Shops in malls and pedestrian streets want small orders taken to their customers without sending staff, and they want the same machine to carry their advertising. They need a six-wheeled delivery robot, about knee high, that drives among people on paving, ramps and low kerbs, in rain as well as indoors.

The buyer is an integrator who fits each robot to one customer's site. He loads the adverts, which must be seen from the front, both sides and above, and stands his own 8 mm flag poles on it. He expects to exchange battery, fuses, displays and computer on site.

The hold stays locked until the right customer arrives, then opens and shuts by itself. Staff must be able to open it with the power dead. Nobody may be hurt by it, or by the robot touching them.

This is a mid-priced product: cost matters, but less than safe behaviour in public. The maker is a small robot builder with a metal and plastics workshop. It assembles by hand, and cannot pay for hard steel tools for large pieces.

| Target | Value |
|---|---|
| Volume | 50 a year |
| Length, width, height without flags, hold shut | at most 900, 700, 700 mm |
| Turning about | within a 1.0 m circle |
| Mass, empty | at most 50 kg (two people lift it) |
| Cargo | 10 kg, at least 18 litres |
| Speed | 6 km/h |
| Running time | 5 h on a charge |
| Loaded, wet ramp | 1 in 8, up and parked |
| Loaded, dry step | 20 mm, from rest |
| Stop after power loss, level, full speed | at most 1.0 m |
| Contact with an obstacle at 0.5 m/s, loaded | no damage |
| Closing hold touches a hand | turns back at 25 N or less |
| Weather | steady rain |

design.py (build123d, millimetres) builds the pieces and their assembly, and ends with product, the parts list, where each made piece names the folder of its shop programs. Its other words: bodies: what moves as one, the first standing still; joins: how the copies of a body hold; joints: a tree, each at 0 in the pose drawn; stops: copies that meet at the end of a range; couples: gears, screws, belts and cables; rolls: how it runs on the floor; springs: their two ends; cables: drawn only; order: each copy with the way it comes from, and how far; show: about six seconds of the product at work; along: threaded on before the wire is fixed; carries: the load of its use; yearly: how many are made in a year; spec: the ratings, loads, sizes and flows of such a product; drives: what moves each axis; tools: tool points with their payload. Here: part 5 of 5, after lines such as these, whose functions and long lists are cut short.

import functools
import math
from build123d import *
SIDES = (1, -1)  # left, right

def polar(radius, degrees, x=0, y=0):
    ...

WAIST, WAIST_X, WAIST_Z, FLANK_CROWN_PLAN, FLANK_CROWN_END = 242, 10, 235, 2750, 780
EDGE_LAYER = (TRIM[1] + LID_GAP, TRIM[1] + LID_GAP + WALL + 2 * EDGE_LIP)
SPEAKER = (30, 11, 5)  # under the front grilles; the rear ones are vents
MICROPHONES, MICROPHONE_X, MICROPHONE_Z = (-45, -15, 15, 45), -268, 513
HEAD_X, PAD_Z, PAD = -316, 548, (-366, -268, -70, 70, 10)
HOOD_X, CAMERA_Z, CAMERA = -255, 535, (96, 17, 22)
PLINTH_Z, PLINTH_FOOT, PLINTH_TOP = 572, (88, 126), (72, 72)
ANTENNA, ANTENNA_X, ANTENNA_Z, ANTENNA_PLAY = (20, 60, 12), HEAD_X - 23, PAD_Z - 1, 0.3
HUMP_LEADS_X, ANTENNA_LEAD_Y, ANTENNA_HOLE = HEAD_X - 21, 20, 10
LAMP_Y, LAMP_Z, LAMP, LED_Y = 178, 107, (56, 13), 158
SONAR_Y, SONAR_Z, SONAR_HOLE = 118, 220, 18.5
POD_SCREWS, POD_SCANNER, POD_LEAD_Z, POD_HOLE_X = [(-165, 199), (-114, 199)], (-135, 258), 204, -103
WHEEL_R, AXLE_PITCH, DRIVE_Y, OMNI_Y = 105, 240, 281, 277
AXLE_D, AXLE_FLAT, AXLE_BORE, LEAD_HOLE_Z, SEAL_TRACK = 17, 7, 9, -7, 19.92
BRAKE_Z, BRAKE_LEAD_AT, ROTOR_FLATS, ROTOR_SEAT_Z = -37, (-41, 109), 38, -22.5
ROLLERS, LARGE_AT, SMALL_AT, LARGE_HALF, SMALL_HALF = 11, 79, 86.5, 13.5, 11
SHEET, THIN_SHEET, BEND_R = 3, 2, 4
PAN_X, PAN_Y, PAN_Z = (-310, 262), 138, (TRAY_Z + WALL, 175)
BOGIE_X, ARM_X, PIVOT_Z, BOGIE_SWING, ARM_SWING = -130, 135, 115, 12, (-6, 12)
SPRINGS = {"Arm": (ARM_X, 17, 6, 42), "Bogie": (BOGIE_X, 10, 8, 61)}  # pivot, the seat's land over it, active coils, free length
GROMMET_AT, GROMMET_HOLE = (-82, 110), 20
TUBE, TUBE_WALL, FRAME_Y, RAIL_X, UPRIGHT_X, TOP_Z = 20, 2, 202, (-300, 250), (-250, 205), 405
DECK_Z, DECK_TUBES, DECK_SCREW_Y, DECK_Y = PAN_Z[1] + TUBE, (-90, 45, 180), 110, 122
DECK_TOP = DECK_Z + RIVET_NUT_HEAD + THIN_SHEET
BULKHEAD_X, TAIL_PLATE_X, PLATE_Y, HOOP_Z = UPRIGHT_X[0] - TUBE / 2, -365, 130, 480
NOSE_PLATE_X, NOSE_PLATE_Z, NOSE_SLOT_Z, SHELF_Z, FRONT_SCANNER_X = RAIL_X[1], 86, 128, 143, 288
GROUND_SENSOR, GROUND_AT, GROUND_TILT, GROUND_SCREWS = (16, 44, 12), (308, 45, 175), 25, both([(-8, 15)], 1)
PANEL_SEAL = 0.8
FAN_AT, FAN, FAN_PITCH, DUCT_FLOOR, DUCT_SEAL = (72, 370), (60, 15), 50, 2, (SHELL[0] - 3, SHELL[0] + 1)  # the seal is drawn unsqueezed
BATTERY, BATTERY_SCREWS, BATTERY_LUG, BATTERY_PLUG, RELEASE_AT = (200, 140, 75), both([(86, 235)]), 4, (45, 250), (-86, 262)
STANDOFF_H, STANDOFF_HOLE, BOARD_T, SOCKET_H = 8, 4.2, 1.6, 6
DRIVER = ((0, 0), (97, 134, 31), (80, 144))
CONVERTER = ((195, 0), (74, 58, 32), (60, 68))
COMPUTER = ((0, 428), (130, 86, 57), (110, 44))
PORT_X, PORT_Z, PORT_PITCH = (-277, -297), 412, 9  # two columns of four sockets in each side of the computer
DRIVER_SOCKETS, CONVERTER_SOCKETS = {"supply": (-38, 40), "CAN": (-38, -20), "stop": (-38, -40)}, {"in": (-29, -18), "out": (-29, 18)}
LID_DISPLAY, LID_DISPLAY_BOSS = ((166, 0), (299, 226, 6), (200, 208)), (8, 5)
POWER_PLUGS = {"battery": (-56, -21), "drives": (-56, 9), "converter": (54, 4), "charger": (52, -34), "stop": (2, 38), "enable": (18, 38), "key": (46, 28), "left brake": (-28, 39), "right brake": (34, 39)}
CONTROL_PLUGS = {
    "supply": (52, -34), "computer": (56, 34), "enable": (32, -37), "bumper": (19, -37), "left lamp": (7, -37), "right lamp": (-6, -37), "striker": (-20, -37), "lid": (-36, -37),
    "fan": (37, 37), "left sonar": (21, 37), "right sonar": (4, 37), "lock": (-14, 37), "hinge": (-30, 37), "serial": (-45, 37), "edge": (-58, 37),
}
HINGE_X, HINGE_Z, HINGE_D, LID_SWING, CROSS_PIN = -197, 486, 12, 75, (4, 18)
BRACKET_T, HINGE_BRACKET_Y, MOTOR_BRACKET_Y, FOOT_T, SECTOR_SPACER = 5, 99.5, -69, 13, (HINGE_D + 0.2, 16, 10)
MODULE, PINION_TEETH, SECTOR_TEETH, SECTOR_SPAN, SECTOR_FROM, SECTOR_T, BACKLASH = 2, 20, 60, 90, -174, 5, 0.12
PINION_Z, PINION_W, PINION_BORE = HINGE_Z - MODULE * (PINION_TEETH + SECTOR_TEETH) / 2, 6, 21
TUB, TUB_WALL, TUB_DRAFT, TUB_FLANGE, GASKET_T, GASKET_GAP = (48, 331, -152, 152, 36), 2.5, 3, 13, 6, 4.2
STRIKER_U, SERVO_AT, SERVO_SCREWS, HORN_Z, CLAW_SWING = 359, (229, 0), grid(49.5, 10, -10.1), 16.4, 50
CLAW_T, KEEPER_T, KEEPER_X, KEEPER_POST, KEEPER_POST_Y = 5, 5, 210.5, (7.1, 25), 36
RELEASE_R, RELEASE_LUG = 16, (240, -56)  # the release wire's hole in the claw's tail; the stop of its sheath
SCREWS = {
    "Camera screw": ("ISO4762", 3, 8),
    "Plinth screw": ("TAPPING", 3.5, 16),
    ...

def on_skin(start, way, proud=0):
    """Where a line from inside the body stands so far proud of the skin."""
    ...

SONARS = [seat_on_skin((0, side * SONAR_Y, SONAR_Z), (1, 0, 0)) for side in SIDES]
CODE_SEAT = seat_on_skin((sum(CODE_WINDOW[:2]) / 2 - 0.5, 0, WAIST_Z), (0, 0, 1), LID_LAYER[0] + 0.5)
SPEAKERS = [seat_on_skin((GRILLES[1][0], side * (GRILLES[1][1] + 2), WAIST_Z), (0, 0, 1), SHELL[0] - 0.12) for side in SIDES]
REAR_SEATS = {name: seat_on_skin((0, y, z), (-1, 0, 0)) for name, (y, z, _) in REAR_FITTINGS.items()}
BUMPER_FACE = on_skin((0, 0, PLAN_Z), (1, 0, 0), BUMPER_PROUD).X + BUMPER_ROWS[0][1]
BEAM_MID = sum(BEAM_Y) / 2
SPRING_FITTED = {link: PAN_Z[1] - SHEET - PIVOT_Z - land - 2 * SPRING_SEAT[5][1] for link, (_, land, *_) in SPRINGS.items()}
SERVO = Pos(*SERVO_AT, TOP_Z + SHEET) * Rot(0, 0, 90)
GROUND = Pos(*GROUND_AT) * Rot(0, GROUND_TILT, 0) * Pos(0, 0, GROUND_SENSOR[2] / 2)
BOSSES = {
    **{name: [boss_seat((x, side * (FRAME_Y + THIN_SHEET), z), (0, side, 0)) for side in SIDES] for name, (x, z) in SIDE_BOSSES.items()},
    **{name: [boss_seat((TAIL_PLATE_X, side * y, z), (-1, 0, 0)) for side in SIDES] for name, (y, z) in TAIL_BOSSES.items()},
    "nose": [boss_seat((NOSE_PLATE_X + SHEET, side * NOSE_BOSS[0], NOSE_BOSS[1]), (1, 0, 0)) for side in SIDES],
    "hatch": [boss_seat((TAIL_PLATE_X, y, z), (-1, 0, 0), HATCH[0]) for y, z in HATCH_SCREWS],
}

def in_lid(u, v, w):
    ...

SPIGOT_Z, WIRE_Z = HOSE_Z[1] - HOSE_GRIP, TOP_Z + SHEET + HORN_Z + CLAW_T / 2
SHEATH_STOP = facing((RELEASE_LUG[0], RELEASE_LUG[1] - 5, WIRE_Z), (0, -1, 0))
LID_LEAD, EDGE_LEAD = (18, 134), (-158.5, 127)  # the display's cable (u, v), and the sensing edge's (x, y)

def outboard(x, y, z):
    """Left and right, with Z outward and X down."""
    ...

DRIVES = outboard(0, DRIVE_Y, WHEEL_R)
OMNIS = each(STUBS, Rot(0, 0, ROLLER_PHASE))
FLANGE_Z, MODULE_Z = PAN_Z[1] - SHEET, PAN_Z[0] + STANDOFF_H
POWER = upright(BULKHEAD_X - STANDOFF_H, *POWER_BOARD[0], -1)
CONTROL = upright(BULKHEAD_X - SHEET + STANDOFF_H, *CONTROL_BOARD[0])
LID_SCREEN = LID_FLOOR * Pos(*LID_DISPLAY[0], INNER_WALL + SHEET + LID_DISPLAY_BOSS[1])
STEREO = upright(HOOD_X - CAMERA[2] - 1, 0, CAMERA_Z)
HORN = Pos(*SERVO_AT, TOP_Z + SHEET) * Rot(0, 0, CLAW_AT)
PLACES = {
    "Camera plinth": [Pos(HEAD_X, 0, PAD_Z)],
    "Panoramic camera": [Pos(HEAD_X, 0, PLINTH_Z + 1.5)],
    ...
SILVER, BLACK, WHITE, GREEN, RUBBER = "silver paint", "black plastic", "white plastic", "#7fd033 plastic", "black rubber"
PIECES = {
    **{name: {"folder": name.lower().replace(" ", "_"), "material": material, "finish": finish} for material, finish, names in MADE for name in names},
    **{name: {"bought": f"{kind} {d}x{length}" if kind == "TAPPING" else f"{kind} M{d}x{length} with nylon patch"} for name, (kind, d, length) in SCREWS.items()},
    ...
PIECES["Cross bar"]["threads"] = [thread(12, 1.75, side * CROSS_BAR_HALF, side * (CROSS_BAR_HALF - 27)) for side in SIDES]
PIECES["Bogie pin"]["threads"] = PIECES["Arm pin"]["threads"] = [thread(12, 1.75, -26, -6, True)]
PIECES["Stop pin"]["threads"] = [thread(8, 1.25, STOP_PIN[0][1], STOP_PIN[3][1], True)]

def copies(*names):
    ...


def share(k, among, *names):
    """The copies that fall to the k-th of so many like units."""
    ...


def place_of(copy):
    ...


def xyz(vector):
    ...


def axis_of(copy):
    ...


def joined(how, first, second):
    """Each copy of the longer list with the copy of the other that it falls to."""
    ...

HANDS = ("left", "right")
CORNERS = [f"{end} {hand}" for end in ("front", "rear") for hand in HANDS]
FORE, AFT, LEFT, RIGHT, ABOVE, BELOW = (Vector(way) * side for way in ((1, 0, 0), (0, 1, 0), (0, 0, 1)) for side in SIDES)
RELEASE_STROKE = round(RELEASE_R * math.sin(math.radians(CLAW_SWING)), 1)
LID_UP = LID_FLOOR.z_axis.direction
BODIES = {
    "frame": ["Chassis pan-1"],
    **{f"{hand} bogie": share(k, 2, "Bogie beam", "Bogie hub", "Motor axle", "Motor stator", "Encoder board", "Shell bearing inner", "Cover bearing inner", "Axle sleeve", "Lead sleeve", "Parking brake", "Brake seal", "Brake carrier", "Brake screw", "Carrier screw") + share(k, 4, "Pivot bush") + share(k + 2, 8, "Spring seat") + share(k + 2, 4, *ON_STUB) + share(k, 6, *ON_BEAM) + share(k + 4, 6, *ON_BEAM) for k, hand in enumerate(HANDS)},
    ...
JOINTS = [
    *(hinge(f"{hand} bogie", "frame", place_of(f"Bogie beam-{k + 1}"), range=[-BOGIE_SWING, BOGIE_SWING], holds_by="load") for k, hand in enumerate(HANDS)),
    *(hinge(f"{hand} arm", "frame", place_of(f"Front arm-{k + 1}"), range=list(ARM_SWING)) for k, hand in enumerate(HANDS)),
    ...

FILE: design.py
STOPS = [{"joint": f"{hand} {link}", "at": at, "between": [f"{piece}-{k + 1}", f"Buffer-{4 * k + n + 1}"]} for k, hand in enumerate(HANDS) for n, (link, piece, at) in enumerate((("bogie", "Bogie beam", BOGIE_SWING), ("bogie", "Bogie beam", -BOGIE_SWING), ("arm", "Front arm", ARM_SWING[1]), ("arm", "Front arm", ARM_SWING[0])))]
STOPS += [{"joint": "lid", "at": LID_SWING, "between": ["Lid sector-1", "Stop pin-1"]}]

SIDE_SHELLS, FORKS = copies("Left shell", "Right shell"), copies("Roller fork")
LINERS, WINGS = copies("Rear liner", "Front liner"), copies("Left hump wing", "Right hump wing")
BEADS = copies("Left seam bead", "Right seam bead", "Tail seam bead")
WELDED = [
    ("Upright", "Lower rail"), ("Upright", "Top rail"),
    *((copies("Cross tube")[:2] + copies("Deck tube"), [rail]) for rail in copies("Lower rail")),
    *((copies("Cross tube")[2:], [rail]) for rail in copies("Top rail")),
    ("Side plate", "Upright"), ("Bulkhead", copies("Cross tube")[::2]), ("Nose plate", copies("Cross tube")[1::2]), (copies("Scanner shelf", "Sensor shelf", "Nose rib"), "Nose plate"),
    ("Nose rib", ["Cross tube-2"]), ("Battery tray", ["Cross tube-1"]), ("Battery stop", "Battery tray"), ("Camera hoop", copies("Bulkhead", "Battery tray")),
    (copies("Hinge bracket", "Motor bracket"), ["Cross tube-3"]), (copies("Hinge bracket", "Motor bracket"), "Bulkhead"), ("Lid sector", "Hinge shaft"),
]
# Frames, surrounds and their glazing are held by acrylic tape, and the lid's pane by silicone: they are cut free to change a display or a shell
GLUED = [
    (copies("Left window frame", "Right window frame"), SIDE_SHELLS), ("Left window", "Left window frame"), ("Right window", "Right window frame"),
    ("Visor surround", "Front shell"), ("Visor", "Visor surround"), ("Sonar", "Front shell"), ("Lid surround", SIDE_SHELLS),
    (copies("Left hump wing", "Right hump wing", "Microphone array"), "Hump middle"), ("Panoramic camera", "Camera plinth"),
    (copies("Inner lid", "Pane ledge", "Code bezel", "Sensing edge"), "Lid skin"), ("Lid pane", copies("Pane ledge", "Lid skin")), ("Code display", "Code bezel"), ("Lid gasket", "Inner lid"),
    *((f"{name} boss", SIDE_SHELLS) for name in ("Rear sill", "Front sill", "Window")),
    (copies("Cheek boss", "Nose boss", "Frame screw pad"), "Front shell"), (copies("Lower tail boss", "Upper tail boss"), "Rear shell"), ("Hatch boss", "Battery hatch"),
    (copies("Bumper beam", "Lamp lens", "Bumper switch", "Scanner window"), "Bumper"), ("Bumper bar", "Bumper switch"), ("Lamp LED", "Lamp lens"),
    ("Antenna", "Camera hood"), ("Speaker", SIDE_SHELLS), ("Reflector ring", "Hub cap"), ("Axle sleeve", "Motor axle"), ("Lead sleeve", "Motor axle"),
    (copies("Cable saddle")[:6], ["Cross tube-2", "Cross tube-3", "Chassis pan-1"]), (["Cable saddle-7"], ["Deck tube-2"]),
    ("Motor rotor", "Motor shell"), ("Encoder ring", "Motor cover"), ("Brake rotor", "Motor cover"), ("Encoder board", "Motor stator"),
    (copies("Front liner", "Hinge encoder"), "Rear liner"), ("Lid surround", LINERS), ("Drain hose", LINERS), ("Visor surround", "Front liner"), ("Hinge magnet", "Hinge shaft"),
    ("Grille membrane", "Lid surround"), ("Vent cowl", "Rear shell"), ("Hatch seal", "Battery hatch"), ("Duct seal", "Fan duct"), ("Battery pad", "Battery stop"), ("Striker magnet", "Striker"),
]
# Sealant closes each seam of the body against rain
SEALED = [
    ("Camera hood", copies("Hump middle", "Camera plinth", "Stereo camera")), ("Lid surround", [*WINGS, "Hump middle-1"]),
    (BEADS[:2], "Front shell"), (BEADS[:2], SIDE_SHELLS), (BEADS[2:], SIDE_SHELLS + WINGS + copies("Hump middle", "Rear shell")),
]
# The tyre and the V-ring are stretched on, nuts and standoffs are clinched, and the bushes, drawn as fitted, are sold oversize
PRESSED = [
    ("Hub cap", copies("Motor shell", "Omni hub")), ("Tyre", "Motor shell"), ("Motor stator", "Motor axle"), ("Shaft seal", "Motor cover"), ("Brake seal", "Parking brake"),
    ("Shell bearing outer", "Motor shell"), ("Cover bearing outer", "Motor cover"), ("Omni bearing outer", "Omni hub"),
    ("Shell bearing inner", "Motor axle"), ("Cover bearing inner", "Motor axle"),
    ("Small roller pin", FORKS), ("Large roller pin", FORKS),
    ("Bogie hub", "Bogie beam"), ("Arm hub", "Front arm"), ("Pivot bush", copies("Bogie hub", "Arm hub")), (copies("Spring seat")[:4], copies("Front arm", "Bogie beam")),
    (copies("Spring seat")[4:] + copies("Clinch nut", "Tray nut", "Buffer nut", "Pan standoff"), "Chassis pan"), ("Board standoff", "Bulkhead"),
    ("Tail nut", "Camera hoop"), ("Display nut", "Side plate"), ("Keeper standoff", "Nose plate"),
    ("Hinge bush", copies("Hinge bracket", "Motor bracket")), ("Cross pin", "Hinge arm"), ("Battery plug", "Battery"), ("Socket cap", "Charge socket"),
]
OVERMOULDED = [("Large roller", "Large core"), ("Small roller", "Small core")]
JOINS = [join for how, pairs in (("weld", WELDED), ("glue", GLUED + SEALED), ("press", PRESSED), ("overmould", OVERMOULDED), ("crimp", [("Rivet nut", "Deck tube")]), ("snap", [("Grommet", "Chassis pan"), ("Plate grommet", "Side plate"), ("Pod grommet", SIDE_SHELLS)])) for pair in pairs for join in joined(how, *pair)]

# ---------------------------------------------------------------- order of assembly


def put(what, *moves, **more):
    """A step; the moves lead from the place outward."""
    step = {"put": what if isinstance(what, list) else [what] if what[0] == "@" else copies(what), **more}
    if len(moves) == 1:
        return {**step, "from": xyz(moves[0].normalized()), "travel": round(moves[0].length)}
    return {**step, "path": [xyz(move) for move in moves]} if moves else step


def axial(what, travel):
    """Copies that come along their own Z, those of one direction in one step."""
    ways = {}
    for copy in copies(what) if isinstance(what, str) else what:
        ways.setdefault(tuple(xyz(axis_of(copy))), []).append(copy)
    return [put(same, Vector(way) * travel) for way, same in ways.items()]


def screwed(name, k=0, among=1):
    return axial(share(k, among, name), SCREWS[name][2] + 1)


def group(name, *steps):
    return {"group": name, "steps": [one for step in steps for one in (step if isinstance(step, list) else [step])]}


def omni_steps(k):
    """The forks plug loosely into each other. They lie spread on the radial slides of a jig, which closes the ring; the hub then slides over their feet and keeps it shut."""
    out, numbers = OMNIS[k].z_axis.direction, range(k * ROLLERS + 1, (k + 1) * ROLLERS + 1)
    link = ("Roller fork", "Small core", "Small roller", "Small roller pin", "Large core", "Large roller", "Large roller pin")
    steps = []
    for n in numbers:  # a tread is moulded on its core, not slid on
        steps += [group(f"{size.lower()} roller {n}", put([f"{size} core-{n}"]), axial([f"{size} roller-{n}"], 30)) for size in ("Large", "Small")]
        steps.append(group(
            f"fork {n}", put([f"Roller fork-{n}"]), put(f"@small roller {n}", place_of(f"Roller fork-{n}").x_axis.direction * 40), axial([f"Small roller pin-{n}"], 32),
            axial([f"Large roller pin-{n}"], -15), put(f"@large roller {n}", axis_of(f"Large core-{n}") * -30)))
    spread = {n: place_of(f"Roller fork-{n}").x_axis.direction * 20 for n in numbers}
    rings, bearings = share(k, 4, "Fork ring"), [[f"Omni bearing {ring}-{2 * k + n}" for ring in ("inner", "outer")] for n in (1, 2)]
    return steps + [
        group(
            f"{CORNERS[k]} wheel", put(f"@fork {numbers[0]}"),
            [put(f"@fork {n}", axis_of(f"Large core-{n - 1}") * -11, out * 60) for n in numbers[1:-1]],
            put(f"@fork {numbers[-1]}", out * 60, aside={f"{name}-{n}": xyz(spread[n] - spread[numbers[-1]]) for n in numbers[:-1] for name in link}),
            put(share(k, 4, "Omni hub"), out * 50), put(rings[:1], out * 20), put(rings[1:], out * -20), screwed("Fork ring screw", k, 4),
            put(bearings[0], out * 45), put(share(k, 4, "Bearing spacer"), out * 35), put(bearings[1], out * 30), put(share(k, 4, "Circlip"), out * 20),
            # The wheel takes its axle on the bench, so that the cap is pressed in with a ring anvil under the hub
            put(share(k, 4, "Stub axle"), out * -60), put(share(k, 4, "Axle washer"), out * 20), put(share(k, 4, "Axle nut"), out * 20), axial(share(k + 2, 6, "Hub cap"), 15)),
        put(f"@{CORNERS[k]} wheel", out * 120), put(share(k + 2, 6, "Axle clamp"), BELOW * 30), *screwed("Clamp screw", k + 2, 6),
    ]


def drive_steps(k):
    out, hand = DRIVES[k].z_axis.direction, HANDS[k]

    def on(travel, *names):
        return put(share(k, 2, *names), *([out * travel] if travel else []))

    return [
        # The cap is pressed in while the shell is still open, on a ring anvil round the bearing's boss
        group(f"{hand} motor shell", on(0, "Motor shell"), on(-35, "Shell bearing inner", "Shell bearing outer"), axial(share(k, 6, "Hub cap"), 15), on(-30, "Motor rotor"), on(-45, "Tyre")),
        group(f"{hand} motor cover", on(0, "Motor cover"), on(15, "Cover bearing inner", "Cover bearing outer"), on(-10, "Shaft seal"), on(10, "Encoder ring")),
        group(f"{hand} brake", on(0, "Parking brake", "Brake rotor", "Brake lever"), on(12, "Brake seal"), on(-10, "Brake carrier"), screwed("Brake screw", k, 2)),
        group(
            f"{hand} drive wheel", on(0, "Motor axle"), on(-12, "Axle sleeve"), axial(share(k, 2, "Lead sleeve"), 8), on(30, "Motor stator"), on(-125, "Encoder board"),
            put(f"@{hand} motor cover", out * -115), put(f"@{hand} motor shell", out * 45), screwed("Cover screw", k, 2), put(f"@{hand} brake", out * -105), screwed("Carrier screw", k, 2)),
        put(f"@{hand} drive wheel", out * 130), put(share(k, 6, "Axle clamp"), BELOW * 30), *screwed("Clamp screw", k, 6),
    ]


def suspension_steps(k):
    out, hand, steps = LEFT * SIDES[k], HANDS[k], []
    for n, (link, piece) in enumerate((("Bogie", "Bogie beam"), ("Arm", "Front arm"))):
        fitting = put(share(k + 2 - 2 * n, 8, "Spring seat"), ABOVE * 35)
        steps += [group(f"{hand} {link.lower()}", put(share(k, 2, piece)), put(share(k, 2, f"{link} hub"), out * 45), axial(share(k + 2 * n, 4, "Pivot bush"), 15), fitting), put(f"@{hand} {link.lower()}", out * 110)]
    return steps + [put(share(k, 2, f"{link} spring"), out * 45) for link in SPRINGS]


def flank_steps(k):
    out, hand = LEFT * SIDES[k], HANDS[k].capitalize()
    return [
        group(f"{HANDS[k]} pod", put(f"{hand} pod"), put(share(k, 3, "Scanner"), out * -45), screwed("Scanner screw", k, 3)),
        group(
            f"{HANDS[k]} flank", put(f"{hand} shell"), axial(share(k, 2, "Speaker"), 10), axial(share(k, 2, "Pod grommet"), 10),
            put(f"{hand} window frame", out * 60), put(f"{hand} window", out * 60), put(f"@{HANDS[k]} pod", out * 20), screwed("Pod screw", k, 2)),
        put(f"@{HANDS[k]} flank", out * 100), *screwed("Window frame screw", k, 2),
    ]


ORDER = [
    put("Chassis pan"), put(copies("Tray nut", "Buffer nut") + copies("Cable saddle")[4:6], ABOVE * 12),
    put(copies("Clinch nut", "Pan standoff", "Buffer") + copies("Spring seat")[4:], BELOW * 12), *axial("Grommet", 10),
    put("Cross bar", ABOVE * 80), *axial(copies("Bogie pin", "Arm pin"), 30),
    *suspension_steps(0), *suspension_steps(1), *axial("Pivot cap", 20), *screwed("Pivot screw"),
    put(copies("Wheel driver", "Converter"), ABOVE * 100), *screwed("Module screw"),
    group(
        "frame", put(["Lower rail-1"]), put(copies("Cross tube")[:2] + copies("Deck tube"), ABOVE * 25), put(["Lower rail-2"], RIGHT * 25), put("Upright", ABOVE * 25),
        put("Top rail", ABOVE * 25), put(copies("Cross tube")[2:], ABOVE * 25),
        *([group(f"{hand} plate", put(share(k, 2, "Side plate")), axial(share(k, 2, "Display nut"), 5)), put(f"@{hand} plate", LEFT * SIDES[k] * 20)] for k, hand in enumerate(HANDS)),
        group("bulkhead", put("Bulkhead"), axial("Board standoff", -12)), put("@bulkhead", AFT * 50), put("Battery tray", AFT * 150), put("Battery stop", ABOVE * 30),
        group("hoop", put("Camera hoop"), axial("Tail nut", 5)), put("@hoop", AFT * 110), put(copies("Hinge bracket", "Motor bracket"), FORE * 30), put("Nose rib", BELOW * 20),
        group("nose plate", put("Nose plate"), axial("Keeper standoff", -30)), put("@nose plate", FORE * 60), put(copies("Scanner shelf", "Sensor shelf"), FORE * 20),
        axial("Rivet nut", 15), axial(copies("Cable saddle")[:4] + ["Cable saddle-7"], 10),
        axial(copies(*(f"{name.capitalize()} boss" for name in BOSSES if name != "hatch"), "Bumper boss"), 10), screwed("Bumper screw"), axial("Battery pad", 10),
        [put([copy], axis_of(copy) * 60, ABOVE * 300) for copy in copies("Boss screw")[:8]], axial(copies("Boss screw")[8:], 14)),
    put("@frame", ABOVE * 90), *(put(share(k, 2, "Frame bolt"), ABOVE * 32, RIGHT * side * 40, ABOVE * 300) for k, side in enumerate(SIDES)),
    put("Power board", AFT * 5, LEFT * 280), *screwed("Power board screw"), put(copies("Release barrel", "Release knob"), AFT * 25),
    put("Computer", LEFT * 280), *screwed("Computer screw"), put("Control board", FORE * 30, BELOW * 8, FORE * 100, ABOVE * 230), put("Board screw", FORE * 120, ABOVE * 230),
    put("Fan", AFT * 20), put("Fan duct", AFT * 20), *screwed("Fan screw"), put("Duct seal", AFT * 20),
    *axial(copies("Side display", "Front display"), 60), *screwed("Display screw"), *axial("Plate grommet", 10),
    put(["Scanner-3"], FORE * 40), *screwed("Scanner screw", 2, 3), *axial("Ground sensor", -10), *screwed("Sensor screw"),
    put(copies("Lock servo", "Servo horn"), ABOVE * 45), *screwed("Servo screw"), put("Striker switch", ABOVE * 30), *screwed("Striker switch screw"), put("Lock keeper", ABOVE * 20), *screwed("Keeper screw"),
    *axial("Stop pin", 20), *axial("Stop pin nut", 15), put(copies("Lid motor", "Lid motor shaft"), LEFT * 52, ABOVE * 200), put("Lid motor screw", RIGHT * 35, ABOVE * 200), *axial("Clutch key", 10),
    group("clutch", put("Clutch hub"), axial("Lid pinion", 25), axial("Clutch nut", 18)), put("@clutch", RIGHT * 35, ABOVE * 200), *screwed("Clutch screw"),
    *axial("Hinge bush", 10), group("hinge shaft", put("Hinge shaft"), put("Lid sector", RIGHT * 35), put(["Sector spacer-1"], LEFT * 215)), put("@hinge shaft", RIGHT * 380), put(["Sector spacer-2"], LEFT * 30),
    put("Rear liner", FORE * 75, ABOVE * 140), put("Front liner", ABOVE * 140), *screwed("Liner screw", 0, 2), put(share(1, 2, "Liner screw"), BELOW * 60, AFT * 150, ABOVE * 200),
    put("Drain hose", BELOW * 345), put("Hinge encoder", RIGHT * 10),
    *(put(share(k, 2, "Hinge arm"), LEFT * side * 13.5, ABOVE * 100) for k, side in enumerate(SIDES)), *axial("Cross pin", 22), put("Hinge magnet", RIGHT * 1, ABOVE * 40),
    put("Lower tray", BELOW * 90), *axial("Tray washer", 5), *screwed("Tray screw"),
    group("camera hood", put("Camera hood"), put("Stereo camera", FORE * 30), screwed("Camera screw"), put("Antenna", ABOVE * 20)),
    group("camera plinth", put("Camera plinth"), put("Panoramic camera", BELOW * 50)),
    group(
        "hump", put("Hump middle"), put("Microphone array", AFT * 20, BELOW * 110), put("@camera hood", ABOVE * 40), put("@camera plinth", ABOVE * 20), screwed("Plinth screw"),
        put("Left hump wing", LEFT * 20), put("Right hump wing", RIGHT * 20)),
    put("@hump", ABOVE * 100), put("Hump screw", BELOW * 90, LEFT * 360),
    group(
        "nose", put("Front shell"), axial("Sonar", 25), axial("Flag seat", 20), axial("Flag holder", 20), axial("Flag washer", 10), screwed("Flag screw"),
        axial("Frame screw pad", 10)),
    put("@nose", FORE * 300),
    group(
        "tail", put("Rear shell"), put("Vent cowl", AFT * 20), axial(copies("Stop seal", "Switch seal", "Socket seal"), 10), axial(copies("Stop button", "Stop head"), 25), axial("Stop nut", 20), axial("Stop contacts", -20),
        axial("Main switch", 30), axial("Switch nut", 28), axial("Charge socket", -15), axial("Socket nut", 12), axial("Socket cap", 10)),
    put("@tail", AFT * 60), *flank_steps(0), *flank_steps(1), *(put([bead], in_place="poured") for bead in BEADS),
    group(
        "bumper", put("Bumper"), put(copies("Lamp lens", "Scanner window"), AFT * 90), put("Lamp LED", AFT * 15), put("Bumper switch", FORE * 20), put("Bumper bar", FORE * 20)),
    *axial("Bumper mount", 30), put("Bumper beam", FORE * 30), *screwed("Bumper beam screw"), put("@bumper", FORE * 90), put("Visor surround", FORE * 140),
    *drive_steps(0), *drive_steps(1), *(step for k in range(len(CORNERS)) for step in omni_steps(k)), *axial("Reflector ring", 10),
    put("Deck", ABOVE * 430), *screwed("Deck screw"), put("Cargo tub", ABOVE * 430), *axial("Sealing washer", 5), *screwed("Tub screw"),
    group("lid surround", put("Lid surround"), axial("Grille membrane", -10)), put("@lid surround", ABOVE * 170),
    # The striker is stood in the keeper, and the claw goes round its neck through the liner's opening
    group("striker", put("Striker"), axial("Striker magnet", -5)), put("@striker", LID_UP * 60),
    put("Lock claw", LEFT * 16, FORE * 23, ABOVE * 11.5, AFT * 14.5, ABOVE * 60), *screwed("Claw screw"), put("Lock cover", ABOVE * 30), *screwed("Lock cover screw"),
    # The inner lid is screwed to the goose necks and the striker from above, with a flat spanner on the striker
    group("inner lid", put("Inner lid"), axial("Lid carrier", 40), axial("Lid display", 40), screwed("Lid display screw"), axial("Lid gasket", -50)),
    put("@inner lid", LID_UP * 200), *screwed("Lid screw"), *screwed("Striker screw"),
    # The skin is bonded last, lying on 2 mm shims on the surround, so that no error of the hinge or the formings shows in its gap
    group("lid skin", put("Lid skin"), put("Pane ledge", BELOW * 70), put(copies("Lid pane", "Code bezel"), ABOVE * 70), axial("Code display", 10), put("Sensing edge", AFT * 12, ABOVE * 90)),
    put("@lid skin", ABOVE * 90), put("Visor", FORE * 110),
    put("Battery", AFT * 280), *screwed("Battery screw"), put("Battery plug", AFT * 12),
    group("hatch", put("Battery hatch"), put(copies("Hatch boss", "Hatch seal"), FORE * 25)), put("@hatch", AFT * 80), *screwed("Hatch screw"),
]

# ---------------------------------------------------------------- cables


def cable(d, finish, *course):
    """A cable by its corners, each rounded to 3.5 diameters; a name in the course is the body that carries what follows."""
    body, corners = "frame", []
    for item in course:
        if isinstance(item, str):
            body = item
        else:
            corners.append((body, item.position if isinstance(item, Location) else Vector(item)))
    ways = [(b - a).normalized() for (_, a), (_, b) in zip(corners, corners[1:])]
    through = [(*corners[0], ways[0])]
    for (body, corner), before, after in zip(corners[1:], ways, ways[1:]):
        back = 3.5 * d * math.tan(math.radians(before.get_angle(after)) / 2)
        through += [(body, corner - before * back, before), (body, corner + after * back, after)] if back > 0.2 else [(body, corner, after)]
    return {"d": d, "finish": finish, "through": [[body, xyz(point), xyz(way)] for body, point, way in [*through, (*corners[-1], ways[-1])]]}


def from_power(plug, x, y=None):
    """Aft from a plug of the power board, then across."""
    spot = (POWER * Pos(*POWER_PLUGS[plug], BOARD_T)).position
    return [spot, (x, spot.Y, spot.Z), *([(x, y, spot.Z)] if y else [])]


def into(module, socket, z):
    """Down from z into a socket on the driver or the converter."""
    (x, y), size, _ = module
    return [(x + socket[0], y + socket[1], height) for height in (z, MODULE_Z + size[2])]


def from_control(plug, x, y=None, z=None):
    """Forward from a plug of the control board, then up or down, then across."""
    spot = (CONTROL * Pos(*CONTROL_PLUGS[plug], BOARD_T)).position
    return [spot, (x, spot.Y, spot.Z), *([(x, spot.Y, z)] if z else []), *([(x, y, z or spot.Z)] if y else [])]


def port(number, y):
    """Sideways out of a socket of the computer, as far as y."""
    x, z = PORT_X[number // 4], PORT_Z + number % 4 * PORT_PITCH
    return [(x, math.copysign(COMPUTER[1][0] / 2 - SOCKET_H, y), z), (x, y, z)]


def from_computer(number, y, x):
    """Out of a socket, round the bulkhead and forward."""
    start, corner = port(number, y)
    return [start, corner, (x, *corner[1:])]


def from_hump(number, side, y):
    """Down behind the computer, and through a loop that drips, and lets the hump be lifted, to a socket."""
    x, low = HUMP_LEADS_X, PORT_Z - 45
    start, corner = port(number, side * 105)
    return [(x, y, HOOP_Z + 8), (x, y, HOOP_Z - 25), (x, side * 60, low), (corner[0], corner[1], low), corner, start]


LEAD_Y = PAN_Y + 10.5


def to_bogie(k, beside):
    """From the driver through the grommet, into the gap between pan and bogie."""
    side, x, z = SIDES[k], GROMMET_AT[0], GROMMET_AT[1] + 2 * beside
    return (-DRIVER[1][0] / 2, side * 55, z - 8), (x, side * 55, z - 8), (x, side * 110, z), (x, side * LEAD_Y, z), f"{HANDS[k]} bogie"

def motor_lead(k, d, finish, beside, end):
    """Along the hollow axle, and out of its side."""
    wheel = DRIVES[k]
    return cable(
        d, finish, *to_bogie(k, beside), wheel * Pos(1, beside, LEAD_Y - DRIVE_Y), wheel * Pos(1, beside, LEAD_HOLE_Z + 0.7), wheel * Pos(-5.4 * d, beside, LEAD_HOLE_Z + 0.7), wheel * Pos(*end, LEAD_HOLE_Z + 0.7))


def release_lead(k):
    """From the power board, down beside the battery and out with the bogie's other leads, to the contact of the brake's hand release."""
    side, end, (_, *outward) = SIDES[k], BRAKE_LEADS[k] * Pos(2.5, 0), to_bogie(k, -2.8)
    return cable(
        2, ORANGE, *from_power(f"{HANDS[k]} brake", -282, side * 80), (-282, side * 80, 134), (-105, side * 55, 134), *outward,
        end * Pos(0, 0, LEAD_Y - DRIVE_Y), end * Pos(0, 0, BRAKE_Z))


RED, ORANGE, GREY, BLUE = "red rubber", "orange rubber", "grey rubber", "blue rubber"
BRAKE_LEADS = outboard(BRAKE_LEAD_AT[0], DRIVE_Y, BRAKE_LEAD_AT[1])
RELEASE_HOLE = HORN * Pos(-RELEASE_R, 0, HORN_Z + CLAW_T / 2)
SHEATH = [SHEATH_STOP * Pos(0, 0, -7), (RELEASE_LUG[0], -150, WIRE_Z), (205, -186, WIRE_Z), (-270, -186, WIRE_Z), (-310, -150, 380), (-310, *RELEASE_AT), PLACES["Release knob"][0] * Pos(0, 0, -20)]
# Rails
#   36 V, 20 A peak: battery (own fuse and protection) - plug - power board (25 A fuse), 2 x 2.5 mm2. Its three blade fuses face the hatch.
#   42 V charge, 4 A: socket - power board's diodes and 5 A fuse - battery. The socket's pins are dead without a charger.
#   36 V drives, 16 A peak: power board's soft-start transistors - wheel driver, 2 x 2.5 mm2. They conduct only with the stop loop closed and the enable line high.
#   12 V, 15 A: converter, fed at 4 A through a 7.5 A fuse and a soft-start transistor that the key switch pilots - control board - computer, 2 x 1.5 mm2.
#     Each thin branch has a resettable fuse. The displays take their supply from the computer's ports.
#   5 V: 3 A from the control board's regulator for its controller, the servo and the sensors; USB from the computer; 0.2 A from the driver for the wheels' encoders.
# Loads
#   Hub motors, 10 A peak: wheel driver, 3 x 0.75 mm2 (orange). Hall sensors and encoders: the driver's inputs (grey).
#   Friction brakes, 0.5 A: the driver's 24 V brake outputs. Without power their springs stop the loaded robot from 6 km/h in 0.8 m; their levers free it for pushing.
#   Lid motor: the control board's bridge, which limits it to 0.4 A while closing, and while opening to 1 A up to 45 degrees and 0.6 A beyond (under 100 N at the rear edge).
#     The striker switch sees the striker's magnet from 2 mm of lift at least, before the gasket bears, and then allows 2.4 A to squeeze it.
#     A touch of 20 N on the sensing edge, a break in its lead, or a stall that the hinge encoder shows turns the lid back, whichever way it runs.
#   Lock servo: one pulse output, and one input for the claw's angle. Hinge encoder, striker switch, sensing edge and sonars: inputs of the control board. Fan and lamps: its switched outputs.
#   Bumper switch, 0.2 mA through its end resistor: pressed, cut or unplugged, it drops the drives' enable line by a comparator. Within 1 m of what the scanners see, the speed is 0.5 m/s.
#   Stop button: one contact on the driver's stop input. The other lies in the stop loop, 1.5 mA, in series with the contacts of both brake levers;
#     open, the loop cuts the supplies of the wheel driver, the lid's bridge and the lock servo.
#   Cameras, ground sensor, scanners, microphones, displays, speakers, antenna and the driver's CAN: ports of the computer.
CABLES = [
    cable(6, RED, PLACES["Battery plug"][0] * Pos(0, 7, 9), (TAIL_PLATE_X - 13, BATTERY_PLUG[0], 290), (-340, BATTERY_PLUG[0], 290), *from_power("battery", -312)[::-1]),
    cable(3, RED, REAR_SEATS["switch"] * Pos(0, 0, PANEL_SEAL - 26), REAR_SEATS["switch"] * Pos(0, 0, -55), *from_power("key", -305)[::-1]),
    cable(4, RED, REAR_SEATS["socket"] * Pos(0, -5, -13), (-378, -24, 306), (-378, -24, 286), (-345, -24, 286), *from_power("charger", -305)[::-1]),
    cable(3, ORANGE, REAR_SEATS["stop"] * Pos(0, -6, PANEL_SEAL - 47), REAR_SEATS["stop"] * Pos(0, -6, -65), *from_power("stop", -300)[::-1]),
    cable(3, ORANGE, REAR_SEATS["stop"] * Pos(0, 8, PANEL_SEAL - 47), (-328, 0, 384), (-328, -90, 384), (-328, -90, 150), *into(DRIVER, DRIVER_SOCKETS["stop"], 150)),
    cable(6, RED, *from_power("drives", -325, 100), (-325, 100, 142), *into(DRIVER, DRIVER_SOCKETS["supply"], 142)),
    cable(4.5, RED, *from_power("converter", -312, -100), (-312, -100, 142), (-120, -10, 142), *into(CONVERTER, CONVERTER_SOCKETS["in"], 142)),
    cable(5, RED, *from_control("supply", -150, z=152), *into(CONVERTER, CONVERTER_SOCKETS["out"], 152)),
    cable(3, GREY, *from_control("enable", -215, 140), (-292, 140, 299), *from_power("enable", -292, 140)[::-1]),
    cable(5, RED, *from_control("computer", -215, 146), (PORT_X[1], 146, 370), (PORT_X[1], 100, 395), (PORT_X[1], COMPUTER[1][0] / 2, 395)),
    cable(3, GREY, *from_control("serial", -240, -140, 345), (PORT_X[0], -140, 345), (PORT_X[0], -100, 395), (PORT_X[0], -COMPUTER[1][0] / 2, 395)),
    cable(2.5, GREY, *from_control("fan", -234, 136, 352), (TAIL_PLATE_X - 8, 136, 352), (TAIL_PLATE_X - 8, FAN_AT[0] + FAN[0] / 2, 352)),
    cable(2.5, GREY, *from_control("hinge", -236, -143.5, 338), (HINGE_X, -143.5, 338), PLACES["Hinge encoder"][0] * Pos(0, -8, 3.5)),
    cable(2.5, GREY, *from_control("striker", -228, 158, 322), (-170, 158, 322), (150, 158, 350), (180, 158, 412), (KEEPER_X - 9, 140, 412), (KEEPER_X - 9, 36, 412), (KEEPER_X - 3, 22, 412)),
    cable(4, ORANGE, *from_control("lid", HINGE_X), (HINGE_X, MOTOR_BRACKET_Y + 32.3, PINION_Z - 95)),
    cable(2.5, ORANGE, *from_control("lock", -232, -160, 350), (239, -160, 350), (239, -100, 350), SERVO * Pos(-50, 0, -20), SERVO * Pos(-30.3, 0, -20)),
    cable(2.5, GREY, *from_control("bumper", -140, z=164), (170, 0, 164), (238, 0, NOSE_SLOT_Z), (270, 0, NOSE_SLOT_Z), (292, 0, LAMP_Z), (BUMPER_FACE, 0, LAMP_Z)),
    *(cable(2.5, GREY, *from_control(f"{hand} lamp", -140, z=164 + 4 * side), (170, side * 15, 164 + 4 * side), (238, side * 15, NOSE_SLOT_Z), (267, side * 15, NOSE_SLOT_Z), (267, side * 115, NOSE_SLOT_Z), (267, side * LED_Y, LAMP_Z), led) for hand, side, led in zip(HANDS, SIDES, PLACES["Lamp LED"])),
    *(cable(3, GREY, *from_control(f"{hand} sonar", -226, side * 162, 330), (-170, side * 162, 330), (-170, side * 162, SONAR_Z), (268, side * 162, SONAR_Z), seat * Pos(0, 0, -46), seat * Pos(0, 0, -18)) for hand, side, seat in zip(HANDS, SIDES, SONARS)),
    *(motor_lead(k, 3.6, ORANGE, 1.4, polar(29, 158)) for k in range(2)),
    *(motor_lead(k, 2.6, GREY, -1.8, (-18.2, -2.6)) for k in range(2)),
    *(cable(2, RED, *to_bogie(k, 2.9), end * Pos(-5, 0, LEAD_Y - DRIVE_Y), end * Pos(0, 0, BEAM_MID - DRIVE_Y), end * Pos(0, 0, BRAKE_Z)) for k, end in enumerate(BRAKE_LEADS)),
    *(release_lead(k) for k in range(2)),
    cable(3, GREY, *from_computer(4, -152, -125), (-125, -152, 230), (-125, -20, 230), (-125, -20, 136), *into(DRIVER, DRIVER_SOCKETS["CAN"], 136)),
    *(cable(4, BLUE, *from_computer(1, side * 168, -150), (-150, side * 168, 305), (-150, side * (FRAME_Y + THIN_SHEET), 305)) for side in SIDES),
    *(cable(3, BLUE, *from_computer(2, side * 173, POD_SCANNER[0]), (POD_SCANNER[0], side * 173, POD_LEAD_Z), (POD_SCANNER[0], side * (POD_SCANNER[1] - 14), POD_LEAD_Z)) for side in SIDES),
    *(cable(2.5, GREY, *from_computer(0, side * 161, -30), (seat.position.X, side * 190, PORT_Z), seat * Pos(0, -16, -9), seat * Pos(0, -SPEAKER[1] / 2, -3.5)) for side, seat in zip(SIDES, SPEAKERS)),
    cable(4, BLUE, *from_computer(3, 164, 100), (100, 164, 360), (238, 164, 360), (236, 50, 360), (NOSE_PLATE_X + SHEET, 50, 360)),
    cable(3, BLUE, *from_computer(3, -168, 100), (100, -168, 206), (266, -168, 206), (FRONT_SCANNER_X, -60, SHELF_Z + 11), (FRONT_SCANNER_X, -14, SHELF_Z + 11)),
    cable(3, BLUE, *from_computer(4, 173, 90), (90, 170, 206), (266, 168, 206), GROUND * Pos(-8, 55, -6), GROUND * Pos(-8, GROUND_SENSOR[1] / 2, -6)),
    cable(3.5, BLUE, STEREO * Pos(0, -3), (-305, 0, CAMERA_Z - 3), *from_hump(5, -1, -14)),
    cable(3.5, BLUE, (HEAD_X, 0, PLINTH_Z - 16.5), (HEAD_X, 0, 525), *from_hump(6, 1, 4)),
    cable(3, BLUE, (MICROPHONE_X - BOARD_T, -28, MICROPHONE_Z), (-315, -28, MICROPHONE_Z), *from_hump(6, -1, -28)),
    cable(3, RUBBER, (HUMP_LEADS_X, ANTENNA_LEAD_Y, ANTENNA_Z), *from_hump(7, 1, ANTENNA_LEAD_Y)),
    # With the power dead, the knob behind the hatch pulls the claw open, and the lid lifts by hand against its clutch
    cable(4, RUBBER, *SHEATH),
    cable(1, "stainless steel", "lock", RELEASE_HOLE * Pos(0, 0, CLAW_T / 2 + 1.5), "frame", SHEATH_STOP * Pos(0, 0, -14), *SHEATH, "release knob", SHEATH[-1] * Pos(0, 0, 2)),
    # The lid's cable enters the left cup on the hinge's axis, where it only twists, and follows the goose neck
    cable(
        3.5, BLUE, *from_computer(5, 160, -225), (HINGE_X, 166, 450), (HINGE_X, 166, HINGE_Z), "lid", (HINGE_X, LID_LEAD[1] - 1, HINGE_Z), (HINGE_X + 35, LID_LEAD[1] - 1, HINGE_Z - 46),
        in_lid(*LID_LEAD, -44), in_lid(*LID_LEAD, 13), in_lid(LID_LEAD[0] + 5, LID_DISPLAY[1][1] / 2, 13)),
    # The sensing edge's lead runs beside it, and on up the back of the inner lid
    cable(
        2, GREY, *from_control("edge", -226, 154), (HINGE_X, 154, 450), (HINGE_X, 154, HINGE_Z - 3), "lid", (HINGE_X, EDGE_LEAD[1], HINGE_Z - 3), (HINGE_X + 37, EDGE_LEAD[1], HINGE_Z - 44),
        in_lid(3, EDGE_LEAD[1], -20), in_lid(-2, EDGE_LEAD[1], 2), in_lid(-3, EDGE_LEAD[1], 20), on_skin((*EDGE_LEAD, WAIST_Z), (0, 0, 1), EDGE_LAYER[0])),
    cable(1.5, BLUE, "lid", LID_SCREEN * Pos(LID_DISPLAY[1][0] / 2, 0, 3), CODE_SEAT * Pos(0, 0, -17), CODE_SEAT),
]

product = {
    "name": "Six-wheeled delivery robot",
    "yearly": 50,
    "pieces": PIECES,
    "bodies": BODIES,
    "joins": JOINS,
    "joints": JOINTS,
    "stops": STOPS,
    "couples": [
        {"follows": "lid pinion", "drive": "lid", "ratio": -SECTOR_TEETH / PINION_TEETH, "between": ["Lid pinion-1", "Lid sector-1"]},
        {"follows": "release knob", "drive": "lock", "ratio": RELEASE_STROKE / CLAW_SWING, "cable": True},
    ],
    "springs": [
        {"copy": f"{link} spring-{k + 1}", "from": [f"{HANDS[k]} {link.lower()}", xyz(seat.position)], "to": ["frame", xyz(seat.position + ABOVE * fitted)]}
        for link, fitted in SPRING_FITTED.items() for k, seat in enumerate(PLACES[f"{link} spring"])],
    "rolls": {"along": [1, 0, 0], "wheels": [*([f"{hand} drive wheel", f"Tyre-{k + 1}"] for k, hand in enumerate(HANDS)), *([f"{corner} wheel", *share(k, 4, "Large roller", "Small roller")] for k, corner in enumerate(CORNERS))]},
    "drives": [
        *({"joint": f"{hand} drive wheel", "by": share(k, 2, "Motor stator", "Motor rotor"), "rated": 5, "peak": 13, "speed": 910, "brake": True} for k, hand in enumerate(HANDS)),
        {"joint": "lid", "by": copies("Lid motor", "Lid motor shaft"), "rated": 9.5, "peak": 14, "speed": 16},  # the clutch sets the peak
        {"joint": "lock", "by": copies("Lock servo", "Servo horn"), "rated": 0.3, "peak": 0.8, "speed": 300},
    ],
    "tools": [{"on": "Cargo tub-1", "at": [DECK_TUBES[1], 0, DECK_TOP + TUB_WALL], "payload_kg": 10}],
    "carries": [{"on": ["Cargo tub-1"], "newtons": 100}],
    "cables": CABLES,
    "order": ORDER,
    "show": [
        {"move": {"roll": 660}, "seconds": 2},
        {"move": {"lock": CLAW_SWING}, "seconds": 0.4},
        {"move": {"lid": LID_SWING}, "seconds": 1.4},
        {"move": {"lid": 0}, "seconds": 1.2},
        {"move": {"lock": 0}, "seconds": 0.4},
        {"move": {"roll": 0}, "seconds": 1.6},
    ],
    "spec": {"grams": 37000, "volts": 36, "watts": 100, "run_hours": 5, "use": "outdoor"},
}
